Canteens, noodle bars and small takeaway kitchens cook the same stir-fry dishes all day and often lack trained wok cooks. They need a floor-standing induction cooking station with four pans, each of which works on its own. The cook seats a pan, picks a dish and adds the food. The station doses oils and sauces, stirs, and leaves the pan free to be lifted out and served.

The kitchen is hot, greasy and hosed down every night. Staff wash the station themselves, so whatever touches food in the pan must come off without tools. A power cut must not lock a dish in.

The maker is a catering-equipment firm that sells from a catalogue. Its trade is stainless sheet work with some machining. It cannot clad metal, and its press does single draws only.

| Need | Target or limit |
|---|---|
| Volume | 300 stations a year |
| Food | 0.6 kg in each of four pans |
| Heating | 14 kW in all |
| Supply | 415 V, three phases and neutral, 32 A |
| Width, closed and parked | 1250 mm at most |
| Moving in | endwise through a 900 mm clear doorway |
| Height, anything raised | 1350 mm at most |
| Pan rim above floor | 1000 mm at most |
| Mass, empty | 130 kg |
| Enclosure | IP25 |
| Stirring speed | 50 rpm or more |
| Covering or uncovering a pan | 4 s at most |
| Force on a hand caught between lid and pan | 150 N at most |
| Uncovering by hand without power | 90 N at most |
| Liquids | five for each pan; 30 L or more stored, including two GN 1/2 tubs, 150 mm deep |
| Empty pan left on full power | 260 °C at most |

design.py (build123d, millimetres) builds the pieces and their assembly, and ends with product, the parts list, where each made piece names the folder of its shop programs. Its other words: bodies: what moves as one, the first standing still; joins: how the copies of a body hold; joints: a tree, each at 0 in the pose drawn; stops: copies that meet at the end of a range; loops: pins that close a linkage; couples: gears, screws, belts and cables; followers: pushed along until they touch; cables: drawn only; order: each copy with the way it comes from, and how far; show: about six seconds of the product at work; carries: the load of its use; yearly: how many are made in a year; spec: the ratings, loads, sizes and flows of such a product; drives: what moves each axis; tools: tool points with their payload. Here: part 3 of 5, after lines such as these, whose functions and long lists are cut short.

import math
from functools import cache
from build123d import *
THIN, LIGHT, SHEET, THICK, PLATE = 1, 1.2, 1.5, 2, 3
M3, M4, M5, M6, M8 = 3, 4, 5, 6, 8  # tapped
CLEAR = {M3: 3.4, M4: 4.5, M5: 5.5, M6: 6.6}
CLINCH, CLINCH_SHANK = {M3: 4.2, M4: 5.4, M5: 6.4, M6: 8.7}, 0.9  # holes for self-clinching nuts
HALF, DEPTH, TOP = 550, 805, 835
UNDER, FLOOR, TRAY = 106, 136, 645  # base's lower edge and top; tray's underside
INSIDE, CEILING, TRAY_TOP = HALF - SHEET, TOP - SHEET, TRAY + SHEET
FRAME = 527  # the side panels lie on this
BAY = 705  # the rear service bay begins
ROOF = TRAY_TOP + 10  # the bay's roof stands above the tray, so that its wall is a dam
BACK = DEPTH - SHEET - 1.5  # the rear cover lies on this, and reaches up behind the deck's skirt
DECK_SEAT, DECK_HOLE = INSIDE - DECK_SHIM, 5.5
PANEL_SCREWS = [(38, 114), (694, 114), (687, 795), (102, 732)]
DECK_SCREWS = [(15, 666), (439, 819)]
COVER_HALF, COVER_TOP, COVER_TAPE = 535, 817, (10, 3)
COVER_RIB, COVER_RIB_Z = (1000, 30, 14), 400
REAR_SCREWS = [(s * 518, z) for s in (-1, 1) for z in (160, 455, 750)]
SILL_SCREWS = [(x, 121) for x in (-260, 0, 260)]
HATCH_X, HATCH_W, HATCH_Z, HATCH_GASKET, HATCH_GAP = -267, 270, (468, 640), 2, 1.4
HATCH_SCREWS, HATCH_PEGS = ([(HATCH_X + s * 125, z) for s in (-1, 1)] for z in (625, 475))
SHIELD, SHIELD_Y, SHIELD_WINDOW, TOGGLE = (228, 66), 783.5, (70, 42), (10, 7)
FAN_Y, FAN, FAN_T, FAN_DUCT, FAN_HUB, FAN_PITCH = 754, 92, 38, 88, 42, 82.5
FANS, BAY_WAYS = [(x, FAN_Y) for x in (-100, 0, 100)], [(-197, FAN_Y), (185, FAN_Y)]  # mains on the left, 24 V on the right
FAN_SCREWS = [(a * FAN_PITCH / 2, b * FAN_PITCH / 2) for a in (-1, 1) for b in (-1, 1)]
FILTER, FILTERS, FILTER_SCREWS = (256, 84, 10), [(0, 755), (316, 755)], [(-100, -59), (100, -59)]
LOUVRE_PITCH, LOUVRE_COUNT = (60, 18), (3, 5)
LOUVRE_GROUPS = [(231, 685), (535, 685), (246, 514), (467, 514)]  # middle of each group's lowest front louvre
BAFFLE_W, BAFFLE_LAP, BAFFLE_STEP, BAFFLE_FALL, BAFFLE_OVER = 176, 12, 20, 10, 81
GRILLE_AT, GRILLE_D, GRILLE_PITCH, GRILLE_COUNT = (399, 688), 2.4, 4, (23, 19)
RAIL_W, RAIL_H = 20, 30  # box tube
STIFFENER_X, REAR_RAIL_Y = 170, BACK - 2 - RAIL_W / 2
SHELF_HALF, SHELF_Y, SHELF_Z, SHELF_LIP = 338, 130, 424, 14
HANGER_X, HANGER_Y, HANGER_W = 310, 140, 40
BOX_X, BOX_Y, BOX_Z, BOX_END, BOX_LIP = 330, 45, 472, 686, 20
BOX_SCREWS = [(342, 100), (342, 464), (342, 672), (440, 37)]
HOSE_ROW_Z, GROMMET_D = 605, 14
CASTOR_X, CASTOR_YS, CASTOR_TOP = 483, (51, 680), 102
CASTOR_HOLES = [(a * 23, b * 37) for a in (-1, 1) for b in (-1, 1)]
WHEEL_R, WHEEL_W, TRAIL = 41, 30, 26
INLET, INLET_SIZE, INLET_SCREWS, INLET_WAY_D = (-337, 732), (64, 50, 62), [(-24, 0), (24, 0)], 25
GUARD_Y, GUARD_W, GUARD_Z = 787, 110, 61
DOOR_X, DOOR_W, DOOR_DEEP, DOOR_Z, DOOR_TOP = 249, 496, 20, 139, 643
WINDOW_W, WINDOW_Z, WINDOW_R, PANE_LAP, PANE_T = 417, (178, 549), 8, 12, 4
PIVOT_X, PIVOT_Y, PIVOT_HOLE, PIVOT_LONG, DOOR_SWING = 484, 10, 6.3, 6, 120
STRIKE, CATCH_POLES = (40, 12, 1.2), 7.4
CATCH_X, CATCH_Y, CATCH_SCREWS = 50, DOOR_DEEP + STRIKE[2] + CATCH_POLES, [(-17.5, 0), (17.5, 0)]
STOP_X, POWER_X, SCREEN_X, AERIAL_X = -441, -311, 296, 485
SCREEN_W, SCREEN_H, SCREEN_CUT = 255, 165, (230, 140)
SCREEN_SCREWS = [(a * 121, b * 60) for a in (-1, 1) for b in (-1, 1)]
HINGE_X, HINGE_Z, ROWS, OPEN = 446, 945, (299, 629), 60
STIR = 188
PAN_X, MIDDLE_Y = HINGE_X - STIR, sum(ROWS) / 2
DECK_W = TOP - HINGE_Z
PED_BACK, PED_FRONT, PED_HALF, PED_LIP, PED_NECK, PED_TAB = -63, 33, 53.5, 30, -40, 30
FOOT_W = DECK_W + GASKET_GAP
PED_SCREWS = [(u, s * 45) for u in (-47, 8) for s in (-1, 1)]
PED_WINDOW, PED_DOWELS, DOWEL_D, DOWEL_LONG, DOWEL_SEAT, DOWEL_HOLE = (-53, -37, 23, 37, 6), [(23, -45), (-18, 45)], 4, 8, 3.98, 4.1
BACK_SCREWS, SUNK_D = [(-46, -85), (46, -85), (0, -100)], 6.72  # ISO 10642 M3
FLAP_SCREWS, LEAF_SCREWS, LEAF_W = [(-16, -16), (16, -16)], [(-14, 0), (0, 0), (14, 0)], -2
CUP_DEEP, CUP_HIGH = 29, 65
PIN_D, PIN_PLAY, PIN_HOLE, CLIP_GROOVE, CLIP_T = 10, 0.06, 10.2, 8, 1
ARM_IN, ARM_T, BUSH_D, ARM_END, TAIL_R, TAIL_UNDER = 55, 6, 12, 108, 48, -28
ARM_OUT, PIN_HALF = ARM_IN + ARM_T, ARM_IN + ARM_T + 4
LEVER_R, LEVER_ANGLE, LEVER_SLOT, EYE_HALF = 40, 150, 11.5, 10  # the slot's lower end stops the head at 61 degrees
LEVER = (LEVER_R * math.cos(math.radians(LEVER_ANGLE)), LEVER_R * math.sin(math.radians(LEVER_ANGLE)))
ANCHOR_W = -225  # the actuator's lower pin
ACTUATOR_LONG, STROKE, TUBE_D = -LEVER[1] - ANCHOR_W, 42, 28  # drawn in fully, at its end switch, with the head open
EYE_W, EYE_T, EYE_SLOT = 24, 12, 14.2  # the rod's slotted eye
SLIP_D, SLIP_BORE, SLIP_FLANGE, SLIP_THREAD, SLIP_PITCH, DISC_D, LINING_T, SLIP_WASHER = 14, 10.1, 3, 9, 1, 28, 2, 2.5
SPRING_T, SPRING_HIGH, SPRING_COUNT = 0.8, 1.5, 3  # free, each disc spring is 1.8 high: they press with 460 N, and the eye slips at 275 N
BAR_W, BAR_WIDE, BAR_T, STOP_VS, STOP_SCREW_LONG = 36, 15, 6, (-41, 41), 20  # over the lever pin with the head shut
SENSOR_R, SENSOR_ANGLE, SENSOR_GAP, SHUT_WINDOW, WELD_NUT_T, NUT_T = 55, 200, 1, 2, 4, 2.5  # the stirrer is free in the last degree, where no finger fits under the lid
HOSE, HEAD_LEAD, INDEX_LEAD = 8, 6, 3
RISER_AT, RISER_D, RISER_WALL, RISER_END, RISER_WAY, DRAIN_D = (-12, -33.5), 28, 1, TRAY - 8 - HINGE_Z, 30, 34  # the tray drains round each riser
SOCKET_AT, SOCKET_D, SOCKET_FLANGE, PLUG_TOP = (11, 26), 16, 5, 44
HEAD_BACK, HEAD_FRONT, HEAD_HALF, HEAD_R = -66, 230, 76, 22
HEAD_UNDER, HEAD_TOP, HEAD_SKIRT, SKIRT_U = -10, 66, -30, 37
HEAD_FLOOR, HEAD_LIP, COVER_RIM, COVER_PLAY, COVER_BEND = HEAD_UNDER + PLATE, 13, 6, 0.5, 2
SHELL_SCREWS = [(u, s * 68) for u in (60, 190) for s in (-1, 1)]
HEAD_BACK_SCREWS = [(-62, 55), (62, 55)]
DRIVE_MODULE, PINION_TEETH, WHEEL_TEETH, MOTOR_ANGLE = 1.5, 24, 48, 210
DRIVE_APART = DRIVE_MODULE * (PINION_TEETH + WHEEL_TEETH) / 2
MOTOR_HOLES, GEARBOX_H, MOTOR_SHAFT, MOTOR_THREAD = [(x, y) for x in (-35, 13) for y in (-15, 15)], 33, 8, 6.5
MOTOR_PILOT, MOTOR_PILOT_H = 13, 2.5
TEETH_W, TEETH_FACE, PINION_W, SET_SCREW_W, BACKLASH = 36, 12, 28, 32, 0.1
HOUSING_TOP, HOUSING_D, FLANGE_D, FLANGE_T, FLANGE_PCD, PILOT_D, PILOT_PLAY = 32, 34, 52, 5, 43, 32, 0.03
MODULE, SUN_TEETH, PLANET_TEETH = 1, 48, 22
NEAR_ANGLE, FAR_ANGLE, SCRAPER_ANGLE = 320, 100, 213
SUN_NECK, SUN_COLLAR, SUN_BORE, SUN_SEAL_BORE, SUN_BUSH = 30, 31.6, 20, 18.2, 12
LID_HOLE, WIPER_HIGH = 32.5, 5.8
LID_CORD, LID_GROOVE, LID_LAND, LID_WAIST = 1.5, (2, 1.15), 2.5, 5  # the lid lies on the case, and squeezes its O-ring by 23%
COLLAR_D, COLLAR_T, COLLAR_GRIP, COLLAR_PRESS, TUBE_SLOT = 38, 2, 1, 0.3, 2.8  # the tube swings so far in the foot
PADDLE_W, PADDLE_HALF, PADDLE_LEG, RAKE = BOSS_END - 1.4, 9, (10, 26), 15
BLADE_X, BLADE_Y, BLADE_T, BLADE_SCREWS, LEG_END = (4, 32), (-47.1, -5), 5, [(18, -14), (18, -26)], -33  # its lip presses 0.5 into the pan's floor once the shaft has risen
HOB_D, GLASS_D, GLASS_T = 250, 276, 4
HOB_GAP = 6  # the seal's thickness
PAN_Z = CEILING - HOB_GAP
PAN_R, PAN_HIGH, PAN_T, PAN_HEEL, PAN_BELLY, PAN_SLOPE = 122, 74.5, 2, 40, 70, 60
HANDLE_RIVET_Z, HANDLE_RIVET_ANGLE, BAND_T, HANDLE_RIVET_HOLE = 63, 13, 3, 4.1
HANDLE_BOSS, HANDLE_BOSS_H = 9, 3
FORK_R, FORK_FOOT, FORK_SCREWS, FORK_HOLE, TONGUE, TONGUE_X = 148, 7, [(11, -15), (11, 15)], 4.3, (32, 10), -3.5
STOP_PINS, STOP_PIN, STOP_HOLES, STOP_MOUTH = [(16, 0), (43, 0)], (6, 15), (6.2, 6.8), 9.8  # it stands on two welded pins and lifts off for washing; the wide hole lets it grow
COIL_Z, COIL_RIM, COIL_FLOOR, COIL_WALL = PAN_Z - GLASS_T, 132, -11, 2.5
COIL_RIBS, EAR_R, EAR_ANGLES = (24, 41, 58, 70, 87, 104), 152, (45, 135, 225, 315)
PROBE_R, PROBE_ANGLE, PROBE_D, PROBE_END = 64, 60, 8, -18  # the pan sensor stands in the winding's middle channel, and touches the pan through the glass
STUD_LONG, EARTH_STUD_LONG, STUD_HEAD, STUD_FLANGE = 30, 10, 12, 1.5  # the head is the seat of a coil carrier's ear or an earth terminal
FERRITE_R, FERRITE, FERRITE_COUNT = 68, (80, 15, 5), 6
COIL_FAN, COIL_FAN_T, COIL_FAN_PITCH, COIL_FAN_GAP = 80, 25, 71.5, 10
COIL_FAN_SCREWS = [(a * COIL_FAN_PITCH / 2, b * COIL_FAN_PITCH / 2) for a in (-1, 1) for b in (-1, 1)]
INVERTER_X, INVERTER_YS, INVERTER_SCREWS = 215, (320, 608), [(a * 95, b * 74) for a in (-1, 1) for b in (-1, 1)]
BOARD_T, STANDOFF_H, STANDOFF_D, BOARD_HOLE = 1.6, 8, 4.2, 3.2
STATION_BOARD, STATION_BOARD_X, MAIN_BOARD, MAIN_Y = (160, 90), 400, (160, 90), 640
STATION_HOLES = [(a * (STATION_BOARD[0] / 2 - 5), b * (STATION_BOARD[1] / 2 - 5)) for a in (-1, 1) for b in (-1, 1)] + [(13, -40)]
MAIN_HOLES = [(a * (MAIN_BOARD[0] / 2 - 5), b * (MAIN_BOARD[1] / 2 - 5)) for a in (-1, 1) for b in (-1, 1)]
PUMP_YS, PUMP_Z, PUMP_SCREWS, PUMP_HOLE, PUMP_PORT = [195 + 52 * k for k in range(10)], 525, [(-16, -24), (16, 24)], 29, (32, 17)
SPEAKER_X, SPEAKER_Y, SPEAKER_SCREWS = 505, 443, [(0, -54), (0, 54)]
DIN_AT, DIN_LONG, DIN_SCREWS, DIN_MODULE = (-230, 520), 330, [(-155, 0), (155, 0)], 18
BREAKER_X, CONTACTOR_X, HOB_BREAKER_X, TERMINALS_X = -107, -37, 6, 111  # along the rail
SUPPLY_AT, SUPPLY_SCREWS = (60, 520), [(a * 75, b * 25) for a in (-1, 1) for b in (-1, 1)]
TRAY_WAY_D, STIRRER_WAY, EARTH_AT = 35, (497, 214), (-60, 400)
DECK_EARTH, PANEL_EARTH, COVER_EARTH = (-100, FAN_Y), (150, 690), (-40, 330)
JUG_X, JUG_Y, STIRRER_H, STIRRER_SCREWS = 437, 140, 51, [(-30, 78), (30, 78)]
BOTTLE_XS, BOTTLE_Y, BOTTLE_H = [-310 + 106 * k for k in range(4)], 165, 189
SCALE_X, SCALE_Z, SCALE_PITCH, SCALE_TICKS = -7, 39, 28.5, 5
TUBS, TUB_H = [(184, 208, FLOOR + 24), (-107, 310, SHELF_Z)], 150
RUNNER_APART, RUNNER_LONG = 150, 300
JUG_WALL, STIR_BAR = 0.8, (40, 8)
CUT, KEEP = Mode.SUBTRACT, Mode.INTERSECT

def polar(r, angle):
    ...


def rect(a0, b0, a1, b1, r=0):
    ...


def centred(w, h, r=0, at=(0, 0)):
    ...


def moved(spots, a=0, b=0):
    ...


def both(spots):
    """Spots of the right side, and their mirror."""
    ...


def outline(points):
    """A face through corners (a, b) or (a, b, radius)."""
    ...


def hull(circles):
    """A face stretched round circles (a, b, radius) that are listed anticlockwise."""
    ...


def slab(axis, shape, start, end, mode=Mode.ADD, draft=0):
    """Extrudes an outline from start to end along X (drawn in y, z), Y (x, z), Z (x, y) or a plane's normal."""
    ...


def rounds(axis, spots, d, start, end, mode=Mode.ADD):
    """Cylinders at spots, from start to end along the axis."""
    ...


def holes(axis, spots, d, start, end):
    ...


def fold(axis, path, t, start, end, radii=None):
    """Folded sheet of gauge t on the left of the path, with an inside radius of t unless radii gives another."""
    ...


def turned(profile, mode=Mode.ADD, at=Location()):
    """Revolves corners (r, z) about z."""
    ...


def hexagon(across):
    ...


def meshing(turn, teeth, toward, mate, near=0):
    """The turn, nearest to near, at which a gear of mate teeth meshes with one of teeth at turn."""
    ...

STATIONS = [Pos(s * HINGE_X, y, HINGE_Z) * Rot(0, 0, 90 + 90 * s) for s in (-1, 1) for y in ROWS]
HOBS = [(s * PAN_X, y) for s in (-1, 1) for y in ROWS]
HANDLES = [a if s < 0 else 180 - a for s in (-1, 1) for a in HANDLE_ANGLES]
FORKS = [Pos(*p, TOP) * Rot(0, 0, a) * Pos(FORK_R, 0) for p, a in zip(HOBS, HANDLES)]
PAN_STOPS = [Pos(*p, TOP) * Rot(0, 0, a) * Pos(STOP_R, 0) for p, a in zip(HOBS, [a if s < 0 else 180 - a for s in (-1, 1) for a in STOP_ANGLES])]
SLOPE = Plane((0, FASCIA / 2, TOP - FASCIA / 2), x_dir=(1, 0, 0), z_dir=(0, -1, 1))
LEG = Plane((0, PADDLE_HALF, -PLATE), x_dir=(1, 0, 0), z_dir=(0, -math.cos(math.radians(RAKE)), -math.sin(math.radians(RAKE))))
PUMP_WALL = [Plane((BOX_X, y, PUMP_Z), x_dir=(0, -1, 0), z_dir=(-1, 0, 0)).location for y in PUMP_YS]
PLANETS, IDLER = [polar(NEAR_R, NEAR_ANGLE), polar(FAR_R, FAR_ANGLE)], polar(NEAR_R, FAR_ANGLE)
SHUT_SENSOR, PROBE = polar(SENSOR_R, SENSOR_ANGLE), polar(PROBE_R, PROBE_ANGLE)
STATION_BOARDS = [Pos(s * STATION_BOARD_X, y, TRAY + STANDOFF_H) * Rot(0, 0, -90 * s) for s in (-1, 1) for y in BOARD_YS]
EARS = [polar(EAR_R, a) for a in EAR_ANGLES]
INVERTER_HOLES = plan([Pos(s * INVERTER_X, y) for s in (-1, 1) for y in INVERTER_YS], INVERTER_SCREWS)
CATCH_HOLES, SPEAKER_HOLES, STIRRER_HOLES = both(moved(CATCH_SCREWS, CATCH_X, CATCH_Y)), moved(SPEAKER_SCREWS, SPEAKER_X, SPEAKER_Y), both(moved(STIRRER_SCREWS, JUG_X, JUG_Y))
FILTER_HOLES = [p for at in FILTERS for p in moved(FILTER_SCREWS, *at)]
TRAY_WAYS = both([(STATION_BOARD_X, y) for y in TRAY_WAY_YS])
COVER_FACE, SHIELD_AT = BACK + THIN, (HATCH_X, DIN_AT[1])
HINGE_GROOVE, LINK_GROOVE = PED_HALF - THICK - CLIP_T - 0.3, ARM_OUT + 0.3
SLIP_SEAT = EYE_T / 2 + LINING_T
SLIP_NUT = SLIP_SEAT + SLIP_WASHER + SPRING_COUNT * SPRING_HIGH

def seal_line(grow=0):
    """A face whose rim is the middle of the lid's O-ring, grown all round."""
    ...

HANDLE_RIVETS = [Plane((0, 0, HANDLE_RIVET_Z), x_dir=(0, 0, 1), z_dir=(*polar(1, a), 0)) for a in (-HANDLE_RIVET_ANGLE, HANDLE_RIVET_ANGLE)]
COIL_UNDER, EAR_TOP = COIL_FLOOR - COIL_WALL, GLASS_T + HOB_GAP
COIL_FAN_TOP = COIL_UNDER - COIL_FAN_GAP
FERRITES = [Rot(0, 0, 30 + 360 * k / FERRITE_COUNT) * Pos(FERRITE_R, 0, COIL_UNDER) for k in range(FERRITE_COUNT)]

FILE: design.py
def make_rivet(d, grip):
    with BuildPart() as rivet:
        r, high = 0.875 * d, 0.6 * d
        head = [(r, 0), (0.75 * r, 0.6 * high), (0.35 * r, high), (0, high)]
        turned([(a, -grip - z) for a, z in head[::-1]] + [(d / 2, -grip), (d / 2, 0)] + head)
    return rivet.part


def make_flanged_bush(bore, outside, flange, long):
    """Its flange stands on z = 0."""
    with BuildPart() as bush:
        turned([(bore / 2, -long), (outside / 2, -long), (outside / 2, 0), (flange / 2, 0), (flange / 2, 1), (bore / 2, 1)])
    return bush.part


def make_lip_seal(bore, outside, high):
    with BuildPart() as seal:
        r, lip = outside / 2, bore / 2
        turned([(lip + 0.6, 0), (r, 0), (r, high), (r - 1, high), (r - 1, 1.2), (lip + 1.4, 1.2), (lip + 1.4, high - 0.8), (lip, high - 0.8), (lip, high - 1.6)])
    return seal.part


def make_o_ring(bore, cord):
    with BuildPart() as ring:
        Torus((bore + cord) / 2, cord / 2)
    return ring.part


def make_lid_seal():
    """An O-ring as it lies in the gear case's groove."""
    with BuildPart() as ring:
        path = seal_line().outer_wire()
        sweep(Plane(path @ 0, z_dir=path % 0) * Face(Wire.make_circle(LID_CORD / 2)), path)
    return ring.part


def make_v_ring():
    """VA-30 as fitted: it grips the sun gear's neck, and its lip presses on the gear case's lid."""
    with BuildPart() as ring:
        r = SUN_NECK / 2 - 0.4
        turned([(r, 1.6), (17.5, 1.2), (18.2, -0.2), (19, -0.2), (18.3, 2), (18.5, 2.4), (18.5, WIPER_HIGH - 1), (17.5, WIPER_HIGH), (r, WIPER_HIGH)])
    return ring.part


# Bought units
ACTUATOR_MOTOR, ROD_D, EYE_FOOT = 34, 18, ACTUATOR_LONG - STROKE - DISC_D / 2 - 3


def make_actuator():
    with BuildPart() as actuator:
        slab("Y", [(-10, 12), (-10, -10, 10), (10, -10, 10), (10, 12)], -EYE_HALF, EYE_HALF)
        slab("Z", hull([(0, 0, 17), (ACTUATOR_MOTOR, 0, 17)]), 12, 42)
        rounds("Z", [(0, 0)], TUBE_D, 42, EYE_FOOT - 2)
        rounds("Z", [(ACTUATOR_MOTOR, 0)], 32, 42, 98)
        holes("Z", [(0, 0)], ROD_D + 0.2, 50, EYE_FOOT - 2)
        holes("Y", [(0, 0)], PIN_D + 0.1, -EYE_HALF, EYE_HALF)
    return actuator.part


def make_actuator_rod():
    """The end of the eye's slot pulls the head open. The slip bush's friction pushes it shut, and holds it wherever a hand lifts it to."""
    with BuildPart() as rod:
        w = EYE_W / 2
        rounds("Z", [(0, 0)], ROD_D, 55, EYE_FOOT + 2)
        slab("Y", [(-w, EYE_FOOT), (w, EYE_FOOT), (w, ACTUATOR_LONG + w, w), (-w, ACTUATOR_LONG + w, w)], -EYE_T / 2, EYE_T / 2)
        slab("Y", hull([(0, z, EYE_SLOT / 2) for z in (ACTUATOR_LONG, ACTUATOR_LONG - STROKE)]), -EYE_T / 2, EYE_T / 2, CUT)
    return rod.part


def make_shut_sensor():
    """Its face lies on z = 0."""
    with BuildPart() as sensor:
        turned([(0, 0), (M8 / 2, 0), (M8 / 2, 20), (3.5, 20), (3.5, 28), (0, 28)])
    return sensor.part


def make_head_socket():
    """Its flange stands on z = 0."""
    with BuildPart() as socket:
        turned([(0, -14), (6.5, -14), (6.5, -9), (SOCKET_D / 2, -9), (SOCKET_D / 2, 0), (10, 0), (10, SOCKET_FLANGE), (SOCKET_D / 2, SOCKET_FLANGE), (SOCKET_D / 2, 12), (0, 12)])
    return socket.part


def make_head_plug():
    with BuildPart() as plug:
        turned([(SOCKET_D / 2, SOCKET_FLANGE), (9.25, SOCKET_FLANGE), (9.25, 18), (8.5, 18), (8.5, PLUG_TOP - 10), (6, PLUG_TOP), (0, PLUG_TOP), (0, 12.5), (SOCKET_D / 2, 12.5)])
    return plug.part


def make_gear_motor():
    with BuildPart() as motor:
        slab("Z", rect(-40, -20, 18, 20, 4), 0, GEARBOX_H)
        rounds("Z", [(0, 0)], 13, GEARBOX_H, GEARBOX_H + 1)
        turned([(0, -MOTOR_PILOT_H), (MOTOR_PILOT / 2 - 0.5, -MOTOR_PILOT_H), ((MOTOR_PILOT - PILOT_PLAY) / 2, 0.5 - MOTOR_PILOT_H), ((MOTOR_PILOT - PILOT_PLAY) / 2, 0), (0, 0)])
        rounds("X", [(0, 18.5)], 36, -88, -40)
        holes("Z", [(0, 0)], MOTOR_SHAFT + 0.1, 8, GEARBOX_H + 1)
        holes("Z", MOTOR_HOLES, M4, 0, MOTOR_THREAD)
        holes("Z", MOTOR_HOLES, M4, GEARBOX_H - MOTOR_THREAD, GEARBOX_H)
    return motor.part


def make_gear_motor_shaft():
    with BuildPart() as shaft:
        end = HEAD_FLOOR + GEARBOX_H + 16
        rounds("Z", [(0, 0)], MOTOR_SHAFT, HEAD_FLOOR + 8, end)
        rounds("Z", [(0, 0)], MOTOR_SHAFT + 2, PINION_W - 0.8, PINION_W)
        slab("Z", rect(3, -4, 5, 4), PINION_W + 1, end, CUT)
    return shaft.part


SENSOR_HOLES = MOTOR_HOLES[:2]


def make_index_sensor():
    with BuildPart() as sensor:
        slab("Z", rect(-40, -20, -27, 23, 2), 0, 3)
        slab("Z", rect(-31, 14, -24, 23, 1), 0, 7.5)
        holes("Z", SENSOR_HOLES, CLEAR[M4], 0, 3)
    return sensor.part


def make_winding():
    with BuildPart() as winding:
        for a, b in zip(COIL_RIBS, COIL_RIBS[1:]):
            if not a < PROBE_R < b:
                turned(rect(a + 1.2, COIL_FLOOR, b - 1.2, COIL_FLOOR + 7))
        slab("Z", rect(COIL_RIBS[0] + 4, -3.5, 118, 3.5), COIL_FLOOR, COIL_FLOOR + 5)
    return winding.part


def make_ferrite():
    with BuildPart() as bar:
        slab("Z", centred(*FERRITE[:2]), -FERRITE[2], 0)
    return bar.part


def make_plate_sensor():
    with BuildPart() as sensor:
        turned([(0, COIL_UNDER - 4), (4.1, COIL_UNDER - 4), (4.1, COIL_FLOOR), (11, COIL_FLOOR), (11, -5), (7, 0.5), (0, 0.5)])  # the glass presses it down by 0.5
    return sensor.part


def make_hob_glass():
    with BuildPart() as glass:
        rounds("Z", [(0, 0)], GLASS_D, 0, GLASS_T)
        holes("Z", [PROBE], PROBE_D + 0.2, 0, GLASS_T)
    return glass.part


def make_pan_sensor():
    """Its flange is bonded under the hob glass, at z = 0; the pan presses its tip down by 0.5."""
    with BuildPart() as sensor:
        r = PROBE_D / 2
        turned([(0, PROBE_END), (r - 0.5, PROBE_END), (r - 0.5, -1.5), (r + 3, -1.5), (r + 3, 0), (r, 0), (r, GLASS_T), (r - 1, GLASS_T + 0.5), (0, GLASS_T + 0.5)])
    return sensor.part


INVERTER_DECK = 12


def make_inverter_case():
    with BuildPart() as case:
        slab("Z", centred(204, 162, 5), 0, 2.5)
        slab("Z", centred(176, 134, 3), 2.5, INVERTER_DECK - BOARD_T)
        slab("Z", centred(171, 129, 1), 2.5, INVERTER_DECK - BOARD_T, CUT)
        holes("Z", INVERTER_SCREWS, CLEAR[M3], 0, 2.5)
    return case.part


def make_inverter_board():
    with BuildPart() as board:
        slab("Z", centred(176, 134, 3), INVERTER_DECK - BOARD_T, INVERTER_DECK)
    return board.part


def make_inverter_parts():
    """Resonant and link capacitors, filter choke, terminals and control plug."""
    with BuildPart() as parts:
        slab("Z", rect(-80, 14, 80, 62), INVERTER_DECK, INVERTER_DECK + 2)
        for x, wide, high in ((-20, 22, 34), (8, 22, 34), (36, 22, 28), (66, 16, 14), (-72, 14, 14)):
            slab("Z", centred(wide, 42, 2, (x, 38)), INVERTER_DECK, INVERTER_DECK + high)
        rounds("X", [(38, INVERTER_DECK + 18)], 34, -56, -40)
        holes("X", [(38, INVERTER_DECK + 18)], 14, -56, -40)
    return parts.part


def make_inverter_sink():
    with BuildPart() as sink:
        slab("X", rect(-62, INVERTER_DECK, 8, INVERTER_DECK + 55), -55, 85)
        for k in range(8):
            slab("X", rect(-60 + 8.5 * k, INVERTER_DECK + 8, -53.5 + 8.5 * k, INVERTER_DECK + 55), -55, 85, CUT)
    return sink.part


def make_inverter_fan():
    with BuildPart() as fan:
        middle = (-27, INVERTER_DECK + 35)
        slab("X", centred(70, 70, 4, middle), -80, -55)
        holes("X", [middle], 66, -80, -55)
        rounds("X", [middle], 28, -80, -56)
        for angle in (0, 60, 120):
            slab("X", Pos(*middle) * Rot(0, 0, angle) * outline(centred(68, 7)), -60, -57)
    return fan.part


def make_fan_frame():
    """Its outlet face lies on z = 0."""
    with BuildPart() as frame:
        for z in (0, FAN_T - 4):
            slab("Z", centred(FAN, FAN, 6), z, z + 4)
        rounds("Z", [(0, 0)], FAN - 1, 0, FAN_T)
        holes("Z", [(0, 0)], FAN_DUCT, 0, FAN_T)
        for angle in (45, 135):
            slab(Plane(Rot(0, 0, angle)), centred(FAN - 2, 4), 0, 3.4)
        rounds("Z", [(0, 0)], FAN_HUB, 0, 3.4)
        rounds("Z", [(0, 0)], 10, 0, 18)
        holes("Z", FAN_SCREWS, 4.3, 0, FAN_T)
    return frame.part


def make_fan_rotor():
    with BuildPart() as rotor:
        for k in range(7):
            slab(Plane(Rot(0, 0, 360 * k / 7) * Plane.YZ.location), [(-10, 5), (10, FAN_T - 4), (10, FAN_T - 2), (-10, 7)], 13, FAN_DUCT / 2 - 3)
        rounds("Z", [(0, 0)], FAN_HUB, 4, FAN_T - 1)
        holes("Z", [(0, 0)], 10.1, 4, 18.1)
    return rotor.part


def make_coil_fan():
    """Its outlet face lies on z = 0; frame and rotor are drawn as one."""
    with BuildPart() as fan:
        slab("Z", centred(COIL_FAN, COIL_FAN, 4), 0, COIL_FAN_T)
        holes("Z", [(0, 0)], COIL_FAN - 4, 0, COIL_FAN_T)
        for angle in (0, 90):
            slab(Plane(Rot(0, 0, angle)), centred(COIL_FAN - 2, 4), 0, 3)
        rounds("Z", [(0, 0)], 34, 0, COIL_FAN_T - 1)
        for k in range(7):
            slab(Plane(Rot(0, 0, 360 * k / 7) * Plane.YZ.location), [(-9, 4), (9, COIL_FAN_T - 4), (9, COIL_FAN_T - 2), (-9, 6)], 12, COIL_FAN / 2 - 4.5)
        holes("Z", COIL_FAN_SCREWS, 4.3, 0, COIL_FAN_T)
    return fan.part


def make_filter():
    """Hangs under z = 0 by its two ears; the mesh is drawn as a grid."""
    with BuildPart() as mesh:
        wide, long, deep = FILTER
        slab("Z", centred(wide, long, 2), -deep, 0)
        with BuildSketch():
            with GridLocations(20, 19, 12, 4):
                Rectangle(19, 18)
        extrude(amount=-deep, mode=CUT)
        for x, y in FILTER_SCREWS:
            slab("Z", [(x - 9, y - 7, 5), (x + 9, y - 7, 5), (x + 9, -long / 2), (x - 9, -long / 2)], -THIN, 0)
        holes("Z", FILTER_SCREWS, CLEAR[M4], -THIN, 0)
    return mesh.part


def make_pad(long, wide, thick):
    """Self-adhesive tape and film."""
    with BuildPart() as pad:
        slab("Z", centred(long, wide), 0, thick)
    return pad.part


def make_grommet(hole, bore, t=SHEET):
    """Quick-fit type with a tapered barb, for a sheet that lies under z = 0."""
    with BuildPart() as grommet:
        r, lip, barb, under = hole / 2, hole / 2 + 2, hole / 2 + 0.7, -t - 3
        turned([(bore / 2, 2), (lip - 1, 2), (lip, 0), (r, 0), (r, -t), (barb, -t), (r - 0.5, under), (bore / 2, under)])
    return grommet.part


def make_pump():
    with BuildPart() as pump:
        slab("Z", hull([(*PUMP_SCREWS[0], 5), (18, -12, 5), (*PUMP_SCREWS[1], 5), (-18, 12, 5)]), 0, 3)
        turned([(0, 0), (22, 0), (22, 32, 3), (0, 32)])
        rounds("Y", [(0, PUMP_PORT[1])], 6, -PUMP_PORT[0], PUMP_PORT[0])
        turned([(0, -50), (5, -50), (5, -47), (14, -47), (14, 0), (0, 0)])
        holes("Z", PUMP_SCREWS, CLEAR[M3], 0, 3)
    return pump.part


def make_castor_plate():
    with BuildPart() as plate:
        slab("Z", centred(62, 92, 6), -2.5, 0)
        turned([(0, -2.5), (27, -2.5), (25, -9), (0, -9)])
        holes("Z", CASTOR_HOLES, CLEAR[M6], -2.5, 0)
    return plate.part


AXLE = (TRAIL, WHEEL_R - CASTOR_TOP)


def make_castor_fork():
    """The wheel trails toward +y."""
    with BuildPart() as fork:
        turned([(0, -9), (24, -9), (27, -17), (0, -17)])
        slab("X", [(-27, -17), (-27, -21), (14, -69, 3), (38, -69, 3), (38, -40, 6), (76, -33, 6), (76, -17, 6)], -23, 23)
        slab("X", [(-22, -18.9), (80, -18.9), (80, -70), (17, -70)], -20, 20, CUT)
        slab("X", [(70, -18), (88, -22, 20), (107, -18), (107, -21), (90, -28, 20), (70, -28)], -15, 15)  # the brake pedal is drawn as one with the fork
        rounds("X", [AXLE], 8, -23, 23)
        slab("X", moved(hexagon(13), *AXLE), -28, -23)
        slab("X", moved(hexagon(13), *AXLE), 23, 28)
    return fork.part


def make_castor_wheel():
    with BuildPart() as wheel:
        w = WHEEL_W / 2
        side = [(4.1, 19.7), (11, 19.7), (11, 11), (25, 11), (25, w), (WHEEL_R, w, 4)]
        turned(side + [(p[0], -p[1], *p[2:]) for p in side[::-1]])
    return wheel.part


def make_pane():
    with BuildPart() as pane:
        slab("Y", rect(-WINDOW_W / 2 - PANE_LAP, WINDOW_Z[0] - PANE_LAP, WINDOW_W / 2 + PANE_LAP, WINDOW_Z[1] + PANE_LAP, 3), LIGHT, LIGHT + PANE_T)
    return pane.part


def make_catch():
    with BuildPart() as catch:
        slab("Z", centred(46, 13.2, 2), 0, 3)
        slab("Z", centred(24, 13.2, 1), 0, 13)
        slab("Y", centred(20, 9, 0, (0, 6.5)), 0, CATCH_POLES)
        holes("Z", CATCH_SCREWS, CLEAR[M3], 0, 3)
    return catch.part


def make_strike():
    with BuildPart() as strike:
        slab("Y", centred(*STRIKE[:2], 2), 0, STRIKE[2])
    return strike.part


GUARD_T = 2


def make_stop_guard():
    with BuildPart() as guard:
        turned([(11.2, 0), (26, 0), (28, 8), (28, 40), (25.5, 40), (25.5, 9), (24, GUARD_T), (11.2, GUARD_T)])
        slab("X", [(-30, 18), (-21, 20, 4), (-11, 40, 5), (11, 40, 5), (21, 20, 4), (30, 18), (30, 45), (-30, 45)], -30, 30, CUT)
    return guard.part


def make_stop_button():
    with BuildPart() as button:
        turned([(0, -14), (11, -14), (11, GUARD_T), (15, GUARD_T), (15, 12), (10, 14), (10, 20), (19, 21), (19, 33, 4), (0, 35)])
    return button.part


def make_stop_contacts():
    with BuildPart() as block:
        slab("Z", centred(34, 36, 3), -48, 0)
        holes("Z", [(0, 0)], 22, -15, 0)
    return block.part


def make_power_button():
    with BuildPart() as button:
        turned([(0, -28), (8, -28), (8, -16), (9.5, -16), (9.5, 0), (13.5, 0), (13.5, 2), (11.5, 3.5), (0, 3.5)])
    return button.part


def make_power_lens():
    with BuildPart() as lens:
        turned([(0, 3.5), (11, 3.5), (10.5, 4.5), (0, 5)])
    return lens.part


def make_aerial():
    with BuildPart() as aerial:
        turned([(0, -12), (6, -12), (6, 0), (14, 0), (14, 5, 3), (6, 34, 4), (0, 34)])
    return aerial.part


SCREEN_T, PICTURE = 6, (216, 136)


def make_screen_case():
    with BuildPart() as case:
        slab("Z", centred(SCREEN_W, SCREEN_H, 9), 0, SCREEN_T)
        chamfer(case.edges().group_by(Axis.Z)[-1], 1.5)
        slab("Z", centred(SCREEN_CUT[0] - 2, SCREEN_CUT[1] - 2, 4), -28, 0)
        slab("Z", centred(PICTURE[0] + 2, PICTURE[1] + 2), SCREEN_T - 1, SCREEN_T, CUT)
        holes("Z", SCREEN_SCREWS, M3, 0, 5.2)
    return case.part


def make_screen_glass():
    with BuildPart() as glass:
        slab("Z", centred(*PICTURE), SCREEN_T - 1, SCREEN_T)
    return glass.part


def make_speaker():
    with BuildPart() as speaker:
        slab("Z", centred(30, 120, 3), 0, 3)
        slab("X", rect(-46, 0, 46, 122, 5), -15, 15)
        holes("X", [(0, 78)], 66, 12, 15)
        holes("Z", SPEAKER_SCREWS, CLEAR[M3], 0, 3)
    return speaker.part


def make_din_rail():
    with BuildPart() as rail:  # EN 60715, 35 x 7.5
        slab("X", [(-17.5, 7.5), (-17.5, 6.5), (-13.5, 6.5), (-13.5, 0), (13.5, 0), (13.5, 6.5), (17.5, 6.5), (17.5, 7.5), (12.5, 7.5), (12.5, 1), (-12.5, 1), (-12.5, 7.5)], -DIN_LONG / 2, DIN_LONG / 2)
        holes("Z", DIN_SCREWS, CLEAR[M4], 0, 1)
    return rail.part


def make_din_device(wide, tall, deep, toggle=False):
    """Clips on an EN 60715 rail."""
    with BuildPart() as device:
        h, nose = tall / 2, 0.72 * deep
        slab("X", [(-h, 3), (h, 3), (h, nose), (0.55 * h, nose), (0.55 * h, deep), (-0.55 * h, deep), (-0.55 * h, nose), (-h, nose)], -wide / 2, wide / 2)
        slab("X", [(-16, 3), (16, 3), (16, 6.5), (17.5, 6.5), (17.5, 7.5), (-17.5, 7.5), (-17.5, 6.5), (-16, 6.5)], -wide / 2, wide / 2, CUT)
        if toggle:
            slab("X", [(-TOGGLE[0] / 2, deep), (TOGGLE[0] / 2, deep), (0, deep + TOGGLE[1], 1), (-TOGGLE[0] / 2, deep + TOGGLE[1], 1)], 3 - wide / 2, wide / 2 - 3)
    return device.part


def make_supply():
    with BuildPart() as supply:
        slab("Z", centred(225, 124, 2), 0, 41)
        slab("Z", rect(-113, -58, -95, 58), 18, 41, CUT)
        holes("Z", [(55, 15)], 56, 39, 41)
        holes("Z", SUPPLY_SCREWS, M4, 0, 5.5)
    return supply.part


def make_inlet():
    with BuildPart() as inlet:
        slab("Z", centred(*INLET_SIZE[:2], 3), -INLET_SIZE[2], 0)
        slab("X", centred(22, 9, 4, (0, -47)), -40, 40, CUT)
        holes("Z", [(0, 0)], 22, -INLET_SIZE[2], -47)  # the supply cord's way in
        holes("Z", INLET_SCREWS, M4, -10, 0)
        holes("Z", [(0, 0)], INLET_WAY_D + 5, -5, 0)
    return inlet.part


def make_magnetic_stirrer():
    with BuildPart() as stirrer:
        slab("Z", centred(140, 140, 8), 0, STIRRER_H)
        chamfer(stirrer.edges().group_by(Axis.Z)[-1], 2)
        slab("Z", rect(-38, 60, 38, 84, 3), 0, 3)
        holes("Z", STIRRER_SCREWS, CLEAR[M3], 0, 3)
    return stirrer.part


JUG_H = 160


def make_jug():
    with BuildPart() as jug:
        turned([(0, 0), (60, 0, 5), (65, JUG_H - 2), (69, JUG_H - 2), (69, JUG_H), (64.2, JUG_H), (59.2, JUG_WALL, 4.2), (0, JUG_WALL)])
        fold("X", [(-64.3, JUG_H - 10), (-100, JUG_H - 4), (-96, 20), (-59.9, 14)], SHEET, -10, 10, {0: 16, 1: 12})
    return jug.part


def make_jug_lid():
    with BuildPart() as lid:
        rounds("Z", [(0, 0)], 138, JUG_H, JUG_H + 1)
        rounds("Z", JUG_PORTS, 6, 10, JUG_H + 10)
    return lid.part


def make_stir_bar():
    with BuildPart() as bar:
        long, r = STIR_BAR[0] / 2, STIR_BAR[1] / 2
        turned([(0, -long), (r, -long, r - 1), (r, long, r - 1), (0, long)])
    return bar.part


def container(wide, long, high, r, wall, rim):
    with BuildPart() as box:
        for inset, mode in ((0, Mode.ADD), (wall, CUT)):
            with BuildPart(mode=mode) as form:
                slab("Z", centred(wide - 2 * (rim + inset), long - 2 * (rim + inset), r - inset), high, inset, draft=1.5)
                fillet(form.edges().group_by(Axis.Z)[0], r / 2 - inset)
        slab("Z", outline(centred(wide, long, r + rim)) - outline(centred(wide - 2 * rim - wall, long - 2 * rim - wall, r - wall / 2)), high - 2, high)
    return box.part


JUG_PORTS, BOTTLE_PORTS, TUB_PORTS = [(-14, 42), (14, 42)], [(0, 70), (0, 96)], [(30 * k - 45, -90) for k in range(4)]
BOTTLE_PORT_H, TUB_PORT_H = 60, 22


def make_bottle():
    with BuildPart() as bottle:
        add(container(84, 240, BOTTLE_H, 14, 1.5, 3))
        front = Plane((0, -117, BOTTLE_H), x_dir=(1, 0, 0), z_dir=(0, -math.cos(math.radians(1.5)), -math.sin(math.radians(1.5))))
        levels = [SCALE_Z + SCALE_PITCH * k - BOTTLE_H for k in range(SCALE_TICKS)]
        slab(front, rect(SCALE_X - 0.5, levels[0] - SCALE_PITCH, SCALE_X + 0.5, levels[-1] + 0.5), -0.4, 1, CUT)
        for level in levels:
            slab(front, rect(SCALE_X, level - 0.5, SCALE_X + 8, level + 0.5), -0.4, 1, CUT)
    return bottle.part


def make_bottle_lid():
    with BuildPart() as lid:
        slab("Z", centred(80, 236, 15), BOTTLE_H, BOTTLE_H + 2)
        slab("X", [(-124, BOTTLE_H - 15), (-121, BOTTLE_H - 15), (-121, BOTTLE_H + 1), (-100, BOTTLE_H + 1), (-100, BOTTLE_H + 6), (-124, BOTTLE_H + 6, 3)], -24, 24)
        slab("Z", rect(-12, 58, 12, 108, 4), BOTTLE_H, BOTTLE_H + BOTTLE_PORT_H)
        rounds("Z", BOTTLE_PORTS, 6, 8, BOTTLE_H)
        holes("Z", BOTTLE_PORTS, HOSE + 0.5, BOTTLE_H + BOTTLE_PORT_H - 4, BOTTLE_H + BOTTLE_PORT_H)
    return lid.part


def make_tub():
    return container(265, 325, TUB_H, 30, 0.8, 12)  # GN 1/2


def make_tub_lid():
    with BuildPart() as lid:
        slab("Z", centred(265, 325, 42), TUB_H, TUB_H + 0.8)
        rounds("Z", TUB_PORTS, 6, 8, TUB_H)
        rounds("Z", TUB_PORTS, 14, TUB_H, TUB_H + TUB_PORT_H)
        rounds("Y", [(x, TUB_H + TUB_PORT_H - 7) for x, y in TUB_PORTS], 12, TUB_PORTS[0][1], TUB_PORTS[0][1] + 40)
    return lid.part


# Where every copy stands
WAYS = {"+X": Rot(0, 90, 0), "-X": Rot(0, -90, 0), "+Y": Rot(-90, 0, 0), "-Y": Rot(90, 0, 0), "+Z": Rot(0, 0, 0), "-Z": Rot(180, 0, 0)}


def on(way, level, spots):
    """Places at spots on the face at level that looks that way, with their z along it."""
    order = {"X": lambda a, b: (level, a, b), "Y": lambda a, b: (a, level, b), "Z": lambda a, b: (a, b, level)}[way[1]]
    return [Pos(*order(*p[:2])) * WAYS[way] for p in spots]


def flanks(axis, level, spots, inward=False):
    """The same on the two faces at minus and plus level, looking outward or inward."""
    ways = "+-" if inward else "-+"
    return on(ways[0] + axis, -level, spots) + on(ways[1] + axis, level, spots)


def each(frames, places):
    return [frame * place for frame in frames for place in places]


HERE, ORIGIN = [Location()], [(0, 0)]
HEADS = each(STATIONS, [Rot(0, -OPEN, 0)])
AXES = each(HEADS, [Pos(STIR, 0)])
ANCHORS = each(STATIONS, [Pos(LEVER[0], 0, ANCHOR_W)])
LEVERS = each(HEADS, [Pos(LEVER[0], 0, LEVER[1])])
PINIONS = each(AXES, [Pos(*polar(DRIVE_APART, MOTOR_ANGLE)) * Rot(0, 0, meshing(0, WHEEL_TEETH, MOTOR_ANGLE, PINION_TEETH, 270))])
IDLER_TURN = meshing(0, SUN_TEETH, FAR_ANGLE, PLANET_TEETH)
SPINDLES = each(AXES, [Pos(*PLANETS[0]) * Rot(0, 0, meshing(0, SUN_TEETH, NEAR_ANGLE, PLANET_TEETH, 65)),
                       Pos(*PLANETS[1]) * Rot(0, 0, meshing(IDLER_TURN, PLANET_TEETH, FAR_ANGLE, PLANET_TEETH, 130))])
PADDLES = each(SPINDLES, [Pos(0, 0, PADDLE_W)])
BLADES = each(PADDLES, [LEG.location, Rot(0, 0, 180) * LEG.location])
INNER = [k // 2 % 2 == 0 for k in range(len(BLADES))]
FOOT_TOP, STOP_SPOTS, SLIPS = FOOT_W + THICK, [(LEVER[0], v) for v in STOP_VS], each(LEVERS, [WAYS["-Y"]])

SPRINGS = [Pos(0, 0, SLIP_SEAT + SLIP_WASHER + SPRING_HIGH * (k + k % 2)) * WAYS[("+Z", "-Z")[k % 2]] for k in range(SPRING_COUNT)]
IDLERS = each(AXES, [Pos(*IDLER) * Rot(0, 0, IDLER_TURN)])
SCRAPER_ARMS = each(AXES, [Rot(0, 0, SCRAPER_ANGLE)])
SCRAPERS = each(SCRAPER_ARMS, [Pos(0, -PLATE) * Plane.XZ.location * Pos(0, 0, -PLATE - BLADE_T)])
PANS = [Pos(*p, PAN_Z) * Rot(0, 0, a) for p, a in zip(HOBS, HANDLES)]
SIDES = [Rot(0, 0, 180), Rot(0, 0, 0)]
COILS = [Pos(*p, COIL_Z) * SIDES[p[0] > 0] for p in HOBS]
INVERTERS = [Pos(s * INVERTER_X, y, TRAY_TOP) * SIDES[s > 0] for s in (-1, 1) for y in INVERTER_YS]
PUMPS = [Plane((-BOX_X, y, PUMP_Z), x_dir=(0, 1, 0), z_dir=(1, 0, 0)).location for y in PUMP_YS] + PUMP_WALL
MAIN = [Pos(0, MAIN_Y, TRAY + STANDOFF_H)]
CASTOR_PLATES = [Pos(s * CASTOR_X, y, CASTOR_TOP) for s in (-1, 1) for y in CASTOR_YS]
CASTOR_FORKS = [p * Rot(0, 0, 180 * (k == 3)) for k, p in enumerate(CASTOR_PLATES)]
DOORS = [Pos(s * DOOR_X, 0) for s in (-1, 1)]
CATCHES = on("-Z", TRAY, both([(CATCH_X, CATCH_Y)]))
STOP, POWER, SCREEN, AERIAL = ([SLOPE.location * Pos(x, 0)] for x in (STOP_X, POWER_X, SCREEN_X, AERIAL_X))
BEHIND = [Pos(0, 0, -SHEET) * WAYS["-Z"]]
DIN, SUPPLY = on("+Y", BAY + THIN, [DIN_AT]), each(on("+Y", BAY + THIN, [SUPPLY_AT]), SIDES[:1])
BONDS = on("-Z", CEILING, [DECK_EARTH]) + [p * SIDES[1 - k] for k, p in enumerate(flanks("X", FRAME, [PANEL_EARTH], True))] + on("-Y", BACK, [COVER_EARTH])
EARTHS = on("+Y", BAY + THIN, [EARTH_AT]) + each(BONDS, [Pos(0, 0, STUD_FLANGE)])
DECK_SEALS = each(FORKS, on("-Z", -SHEET, FORK_SCREWS))
STIRRERS = on("+Z", FLOOR, both([(JUG_X, JUG_Y)]))
JUGS = each(STIRRERS, [Pos(0, 0, STIRRER_H)])
BOTTLES = [Pos(x, BOTTLE_Y, FLOOR) for x in BOTTLE_XS]
GN_TUBS = [Pos(*p) for p in TUBS]
CLIPS = lambda groove: [Pos(0, v) * WAYS["-Y"] * Rot(0, 0, 90) for v in (-groove, groove + CLIP_T)]
PIVOTS, BLOWERS = both([(PIVOT_X, PIVOT_Y)]), on("-Z", ROOF - THIN, FANS)

AT = {
    "Base": HERE, "Front castor mount": CASTOR_PLATES[::2], "Rear castor mount": CASTOR_PLATES[1::2],
    "Cross rail": [Pos(x, BACK / 2, FLOOR - SHEET - RAIL_W / 2) * Rot(0, 0, 90) * Rot(90, 0, 0) for x in (-STIFFENER_X, STIFFENER_X)],
    "Middle rail": [Pos(0, MIDDLE_Y, CEILING - RAIL_H / 2)], "Rear rail": [Pos(0, REAR_RAIL_Y, CEILING - RAIL_H / 2)],
    "Tub runner": [Pos(TUBS[0][0] + s * RUNNER_APART / 2, TUBS[0][1], FLOOR) for s in (-1, 1)],
    "Splash guard": [Pos(INLET[0], GUARD_Y, GUARD_Z)],
    "Left front post": HERE, "Right front post": HERE, "Left rear post": HERE, "Right rear post": HERE, "Tray": HERE, "Bulkhead": HERE, "Shelf": HERE,
    "Panel lap": [Pos(-FRAME, BAY, FLOOR) * Rot(0, 0, 90), Pos(FRAME, BAY, FLOOR)],
    "Shelf hanger": on("+Z", SHELF_Z, both([(HANGER_X, HANGER_Y)])), "Left side frame": HERE, "Right side frame": HERE,
    "Head rail": [Pos(s * HINGE_X, MIDDLE_Y, CEILING) * SIDES[s < 0] for s in (-1, 1)],
    "Actuator hanger": each(ANCHORS, [Pos(0, v) * WAYS["-Y"] for v in (PLATE - ARM_OUT, ARM_OUT)]),
    "Deck": HERE, "Rear cover": HERE, "Left pump box": HERE, "Right pump box": HERE,
    "Left side panel": [Plane((-FRAME, 0, 0), x_dir=(0, -1, 0), z_dir=(-1, 0, 0)).location], "Right side panel": [Plane.YZ.offset(FRAME).location],
    "Panel nut": flanks("X", FRAME - SHEET, PANEL_SCREWS, True), "Panel screw": flanks("X", FRAME + THIN, PANEL_SCREWS),
    "Tray nut": flanks("X", DECK_SEAT - SHEET, DECK_SCREWS[:1], True), "Rail nut": flanks("X", DECK_SEAT - THICK, DECK_SCREWS[1:], True),
    "Deck shim": flanks("X", DECK_SEAT, DECK_SCREWS), "Deck screw": flanks("X", HALF, DECK_SCREWS),
    "Rear nut": on("-Y", BACK - SHEET, REAR_SCREWS), "Sill nut": on("-Y", BACK - SHEET, SILL_SCREWS), "Rear screw": on("+Y", COVER_FACE, REAR_SCREWS + SILL_SCREWS),
    "Cover rib": on("-Y", BACK, [(0, COVER_RIB_Z)]), "Cover tape": on("+Y", REAR_RAIL_Y + RAIL_W / 2, [(0, COVER_TOP - 1 - COVER_TAPE[0] / 2)]), "Breaker shield": on("-Y", BACK, [SHIELD_AT]),
    "Hatch": HERE, "Hatch gasket": on("-Y", COVER_FACE + HATCH_GASKET, ORIGIN), "Hatch nut": on("-Y", BACK, HATCH_SCREWS), "Peg nut": on("-Y", BACK, HATCH_PEGS),
    "Hatch screw": on("+Y", COVER_FACE + HATCH_GAP + THIN, HATCH_SCREWS), "Hatch peg": on("+Y", BACK + CLINCH_SHANK, HATCH_PEGS),
    "Filter": on("+Z", FLOOR - SHEET, FILTERS), "Filter nut": on("+Z", FLOOR, FILTER_HOLES), "Filter screw": on("-Z", FLOOR - SHEET - THIN, FILTER_HOLES),
    "Speaker membrane": on("-X", FRAME, [[at + GRILLE_PITCH * (count - 1) / 2 for at, count in zip(GRILLE_AT, GRILLE_COUNT)]]),
    "Baffle": [Pos(s * FRAME, y + LOUVRE_PITCH[0], z + BAFFLE_OVER) * SIDES[s < 0] for s in (-1, 1) for y, z in LOUVRE_GROUPS],
    "Fan frame": BLOWERS, "Fan rotor": BLOWERS, "Fan screw": each(BLOWERS, on("-Z", -THIN, FAN_SCREWS)),
    "Grommet": [p for k in (0, 1) for p in each(PUMPS[10 * k:10 * k + 10], [Pos(0, HOSE_ROW_Z - PUMP_Z)]) + on("+Z", BOX_Z + THIN, [both([STIRRER_WAY])[k]])],
    "Tray grommet": on("+Z", TRAY_TOP, TRAY_WAYS), "Bay grommet": on("+Z", ROOF, BAY_WAYS), "Inlet grommet": on("+Z", FLOOR, [INLET]),
    "Castor nut": each(CASTOR_PLATES, on("+Z", PLATE, CASTOR_HOLES)), "Stirrer base nut": on("-Z", FLOOR - SHEET, STIRRER_HOLES),
    "Inverter nut": on("-Z", TRAY, INVERTER_HOLES), "Speaker nut": on("-Z", TRAY, SPEAKER_HOLES), "Catch nut": on("+Z", TRAY_TOP, CATCH_HOLES),
    "Pump box nut": on("-Z", TRAY - THIN, both(BOX_SCREWS)), "Pump nut": each(PUMPS, on("-Z", -THIN, PUMP_SCREWS)),
    "Castor plate": CASTOR_PLATES, "Castor fork": CASTOR_FORKS, "Castor wheel": each(CASTOR_FORKS, on("+X", 0, [AXLE])), "Castor screw": each(CASTOR_PLATES, on("-Z", -2.5, CASTOR_HOLES)),
    "Door": DOORS, "Pane": DOORS, "Strike": [Pos(s * CATCH_X, DOOR_DEEP, DOOR_TOP - STRIKE[1] / 2) for s in (-1, 1)], "Catch": CATCHES, "Catch screw": each(CATCHES, on("+Z", 3, CATCH_SCREWS)),
    "Base nut": on("-Z", FLOOR - SHEET, PIVOTS), "Door nut": on("-Z", DOOR_TOP - LIGHT, PIVOTS), "Door washer": on("+Z", FLOOR, PIVOTS),
    "Lower pivot": on("+Z", FLOOR - SHEET + CLINCH_SHANK, PIVOTS), "Upper pivot": on("+Z", DOOR_TOP - LIGHT + CLINCH_SHANK, PIVOTS),
    "Stop guard": STOP, "Stop button": STOP, "Stop contacts": each(STOP, [Pos(0, 0, -SHEET)]), "Power button": POWER, "Power lens": POWER, "Power nut": each(POWER, BEHIND),
    "Aerial": AERIAL, "Aerial nut": each(AERIAL, BEHIND), "Screen": SCREEN, "Screen glass": SCREEN, "Screen screw": each(SCREEN, on("-Z", -SHEET, SCREEN_SCREWS)),
    "Speaker": [Pos(SPEAKER_X, SPEAKER_Y, TRAY_TOP)], "Speaker screw": on("+Z", TRAY_TOP + 3, SPEAKER_HOLES),
    "Main board": MAIN, "Main standoff": each(MAIN, on("+Z", -STANDOFF_H, MAIN_HOLES)), "Main board screw": each(MAIN, on("+Z", BOARD_T, MAIN_HOLES)),
    "DIN rail": DIN, "DIN nut": on("-Y", BAY, moved(DIN_SCREWS, *DIN_AT)), "DIN screw": each(DIN, on("+Z", 1, DIN_SCREWS)),
    "Breaker": each(DIN, [Pos(BREAKER_X, 0)]), "Contactor": each(DIN, [Pos(CONTACTOR_X, 0)]), "Hob breaker": each(DIN, [Pos(HOB_BREAKER_X + DIN_MODULE * k, 0) for k in range(4)]),
    "Mains terminals": each(DIN, [Pos(TERMINALS_X, 0)]),
    "Power supply": SUPPLY, "Supply screw": each(SUPPLY, on("-Z", -THIN, SUPPLY_SCREWS)),
    "Earth stud": on("+Y", BAY, [EARTH_AT]), "Bonding stud": BONDS, "Earth terminal": EARTHS, "Earth nut": each(EARTHS, [Pos(0, 0, 1)]),
    "Mains inlet": [Pos(*INLET, FLOOR - SHEET)], "Inlet screw": on("+Z", FLOOR, moved(INLET_SCREWS, *INLET)),
    "Magnetic stirrer": STIRRERS, "Stirrer base screw": each(STIRRERS, on("+Z", 3, STIRRER_SCREWS)),
    "Jug": JUGS, "Stir bar": each(JUGS, on("+X", 0, [(0, JUG_WALL + STIR_BAR[1] / 2)])), "Jug lid": JUGS, "Bottle": BOTTLES, "Bottle lid": BOTTLES, "Tub": GN_TUBS, "Tub lid": GN_TUBS,
    "Pump box screw": on("+Z", TRAY_TOP, both(BOX_SCREWS)), "Dosing pump": PUMPS, "Pump screw": each(PUMPS, on("+Z", 3, PUMP_SCREWS)),
    "Station board": STATION_BOARDS, "Station standoff": each(STATION_BOARDS, on("+Z", -STANDOFF_H, STATION_HOLES)), "Station board screw": each(STATION_BOARDS, on("+Z", BOARD_T, STATION_HOLES)),
    "Inverter case": INVERTERS, "Inverter board": INVERTERS, "Inverter capacitors": INVERTERS, "Inverter heat sink": INVERTERS, "Inverter fan": INVERTERS,
    "Inverter screw": each(INVERTERS, on("+Z", 2.5, INVERTER_SCREWS)),
    "Hob seal": on("+Z", CEILING - HOB_GAP, HOBS), "Hob glass": COILS, "Coil carrier": COILS, "Winding": COILS, "Ferrite bar": each(COILS, FERRITES), "Plate sensor": COILS,
    "Pan sensor": each(COILS, on("+Z", 0, [PROBE])),
    "Hob stud": each(COILS, on("-Z", EAR_TOP, EARS)), "Hob nut": each(COILS, on("-Z", COIL_UNDER, EARS)),
    "Coil fan": each(COILS, on("-Z", COIL_FAN_TOP, ORIGIN)), "Coil fan screw": each(COILS, on("-Z", COIL_FAN_TOP - COIL_FAN_T, COIL_FAN_SCREWS)),
    "Pan": PANS, "Pan handle": PANS, "Handle rivet": each(PANS, [p.location * Pos(0, 0, PAN_R + BAND_T + HANDLE_BOSS_H) for p in HANDLE_RIVETS]),
    "Handle fork": FORKS, "Pan stop": PAN_STOPS, "Sealing washer": DECK_SEALS, "Fork screw": each(DECK_SEALS, [Pos(0, 0, 1)]), "Pan stop pin": each(PAN_STOPS, on("+Z", 0, STOP_PINS)),
    "Pedestal gasket": each(STATIONS, [Pos(0, 0, DECK_W)]), "Pedestal foot": STATIONS, "Pedestal": STATIONS, "Pedestal back": STATIONS, "Drip flap": STATIONS,
    "Tube collar": each(STATIONS, [Pos(LEVER[0], 0, FOOT_TOP - COLLAR_PRESS)]), "Hose riser": each(STATIONS, on("+Z", 0, [RISER_AT])), "Pedestal dowel": each(STATIONS, on("-Z", FOOT_TOP, PED_DOWELS)),
    "Head socket": each(STATIONS, on("+Z", FOOT_TOP, [SOCKET_AT])), "Head plug": each(STATIONS, on("+Z", FOOT_TOP, [SOCKET_AT])), "Socket nut": each(STATIONS, on("-Z", FOOT_W, [SOCKET_AT])),
    "Stop bar": each(STATIONS, [Pos(LEVER[0], 0, BAR_W)]), "Shut stop nut": each(STATIONS, on("-Z", BAR_W, STOP_SPOTS)),
    "Shut stop": each(STATIONS, on("+Z", LEVER[1] + (PIN_D - PIN_PLAY) / 2 + STOP_SCREW_LONG, STOP_SPOTS)),
    "Shut sensor": each(STATIONS, on("-Y", ARM_IN - SENSOR_GAP, [SHUT_SENSOR])), "Sensor weld nut": each(STATIONS, on("-Y", PED_HALF - THICK, [SHUT_SENSOR])),
    "Shut sensor nut": each(STATIONS, on("-Y", PED_HALF - THICK - WELD_NUT_T, [SHUT_SENSOR])),
    "Gasket washer": each(STATIONS, on("+Z", DECK_W, PED_SCREWS)), "Foot nut": each(STATIONS, on("+X", PED_BACK + 2 * THICK, BACK_SCREWS)),
    "Wall nut": each(STATIONS, on("-X", PED_FRONT - THICK, FLAP_SCREWS + moved(LEAF_SCREWS, 0, LEAF_W))),
    "Pedestal nut": each(STATIONS, on("-Z", DECK_W - SHEET - THICK, PED_SCREWS)), "Pedestal screw": each(STATIONS, on("+Z", FOOT_TOP, PED_SCREWS)),
    "Pedestal back screw": each(STATIONS, on("-X", PED_BACK, BACK_SCREWS)), "Flap screw": each(STATIONS, on("+X", PED_FRONT + SHEET, FLAP_SCREWS)),
    "Hinge leaf": each(STATIONS, [Pos(PED_FRONT, 0, LEAF_W) * Plane.YZ.location]), "Leaf screw": each(STATIONS, on("+X", PED_FRONT + THICK, moved(LEAF_SCREWS, 0, LEAF_W))),
    "Drip cup": each(STATIONS, [Pos(PED_FRONT + 0.5 + CUP_DEEP / 2, 0, DECK_W)]),
    "Hinge pin": each(STATIONS, [WAYS["+Y"]]), "Hinge clip": each(STATIONS, CLIPS(HINGE_GROOVE)),
    "Anchor pin": each(ANCHORS, [WAYS["+Y"]]), "Anchor clip": each(ANCHORS, CLIPS(LINK_GROOVE)), "Anchor sleeve": each(ANCHORS, flanks("Y", EYE_HALF + 1.9, ORIGIN)),
    "Lift actuator": ANCHORS, "Lift actuator rod": ANCHORS,
    "Lever pin": each(LEVERS, [WAYS["+Y"]]), "Lever clip": each(LEVERS, CLIPS(LINK_GROOVE)),
    "Slip bush": SLIPS, "Friction disc": each(SLIPS, [Pos(0, 0, z) for z in (-SLIP_SEAT, EYE_T / 2)]), "Slip washer": each(SLIPS, [Pos(0, 0, SLIP_SEAT)]), "Disc spring": each(SLIPS, SPRINGS),
    "Slip nut": each(SLIPS, [Pos(0, 0, SLIP_NUT + NUT_T * k) for k in range(2)]),
    "Head floor": HEADS, "Head arm": each(HEADS, [Pos(0, v) * WAYS["-Y"] for v in (-ARM_IN, ARM_OUT)]), "Hinge bush": each(HEADS, flanks("Y", ARM_IN, ORIGIN, True)),
    "Head shell": HEADS, "Shell screw": each(HEADS, on("-Z", HEAD_UNDER, SHELL_SCREWS)), "Head back": HEADS, "Head back screw": each(HEADS, on("-X", HEAD_BACK, HEAD_BACK_SCREWS)),
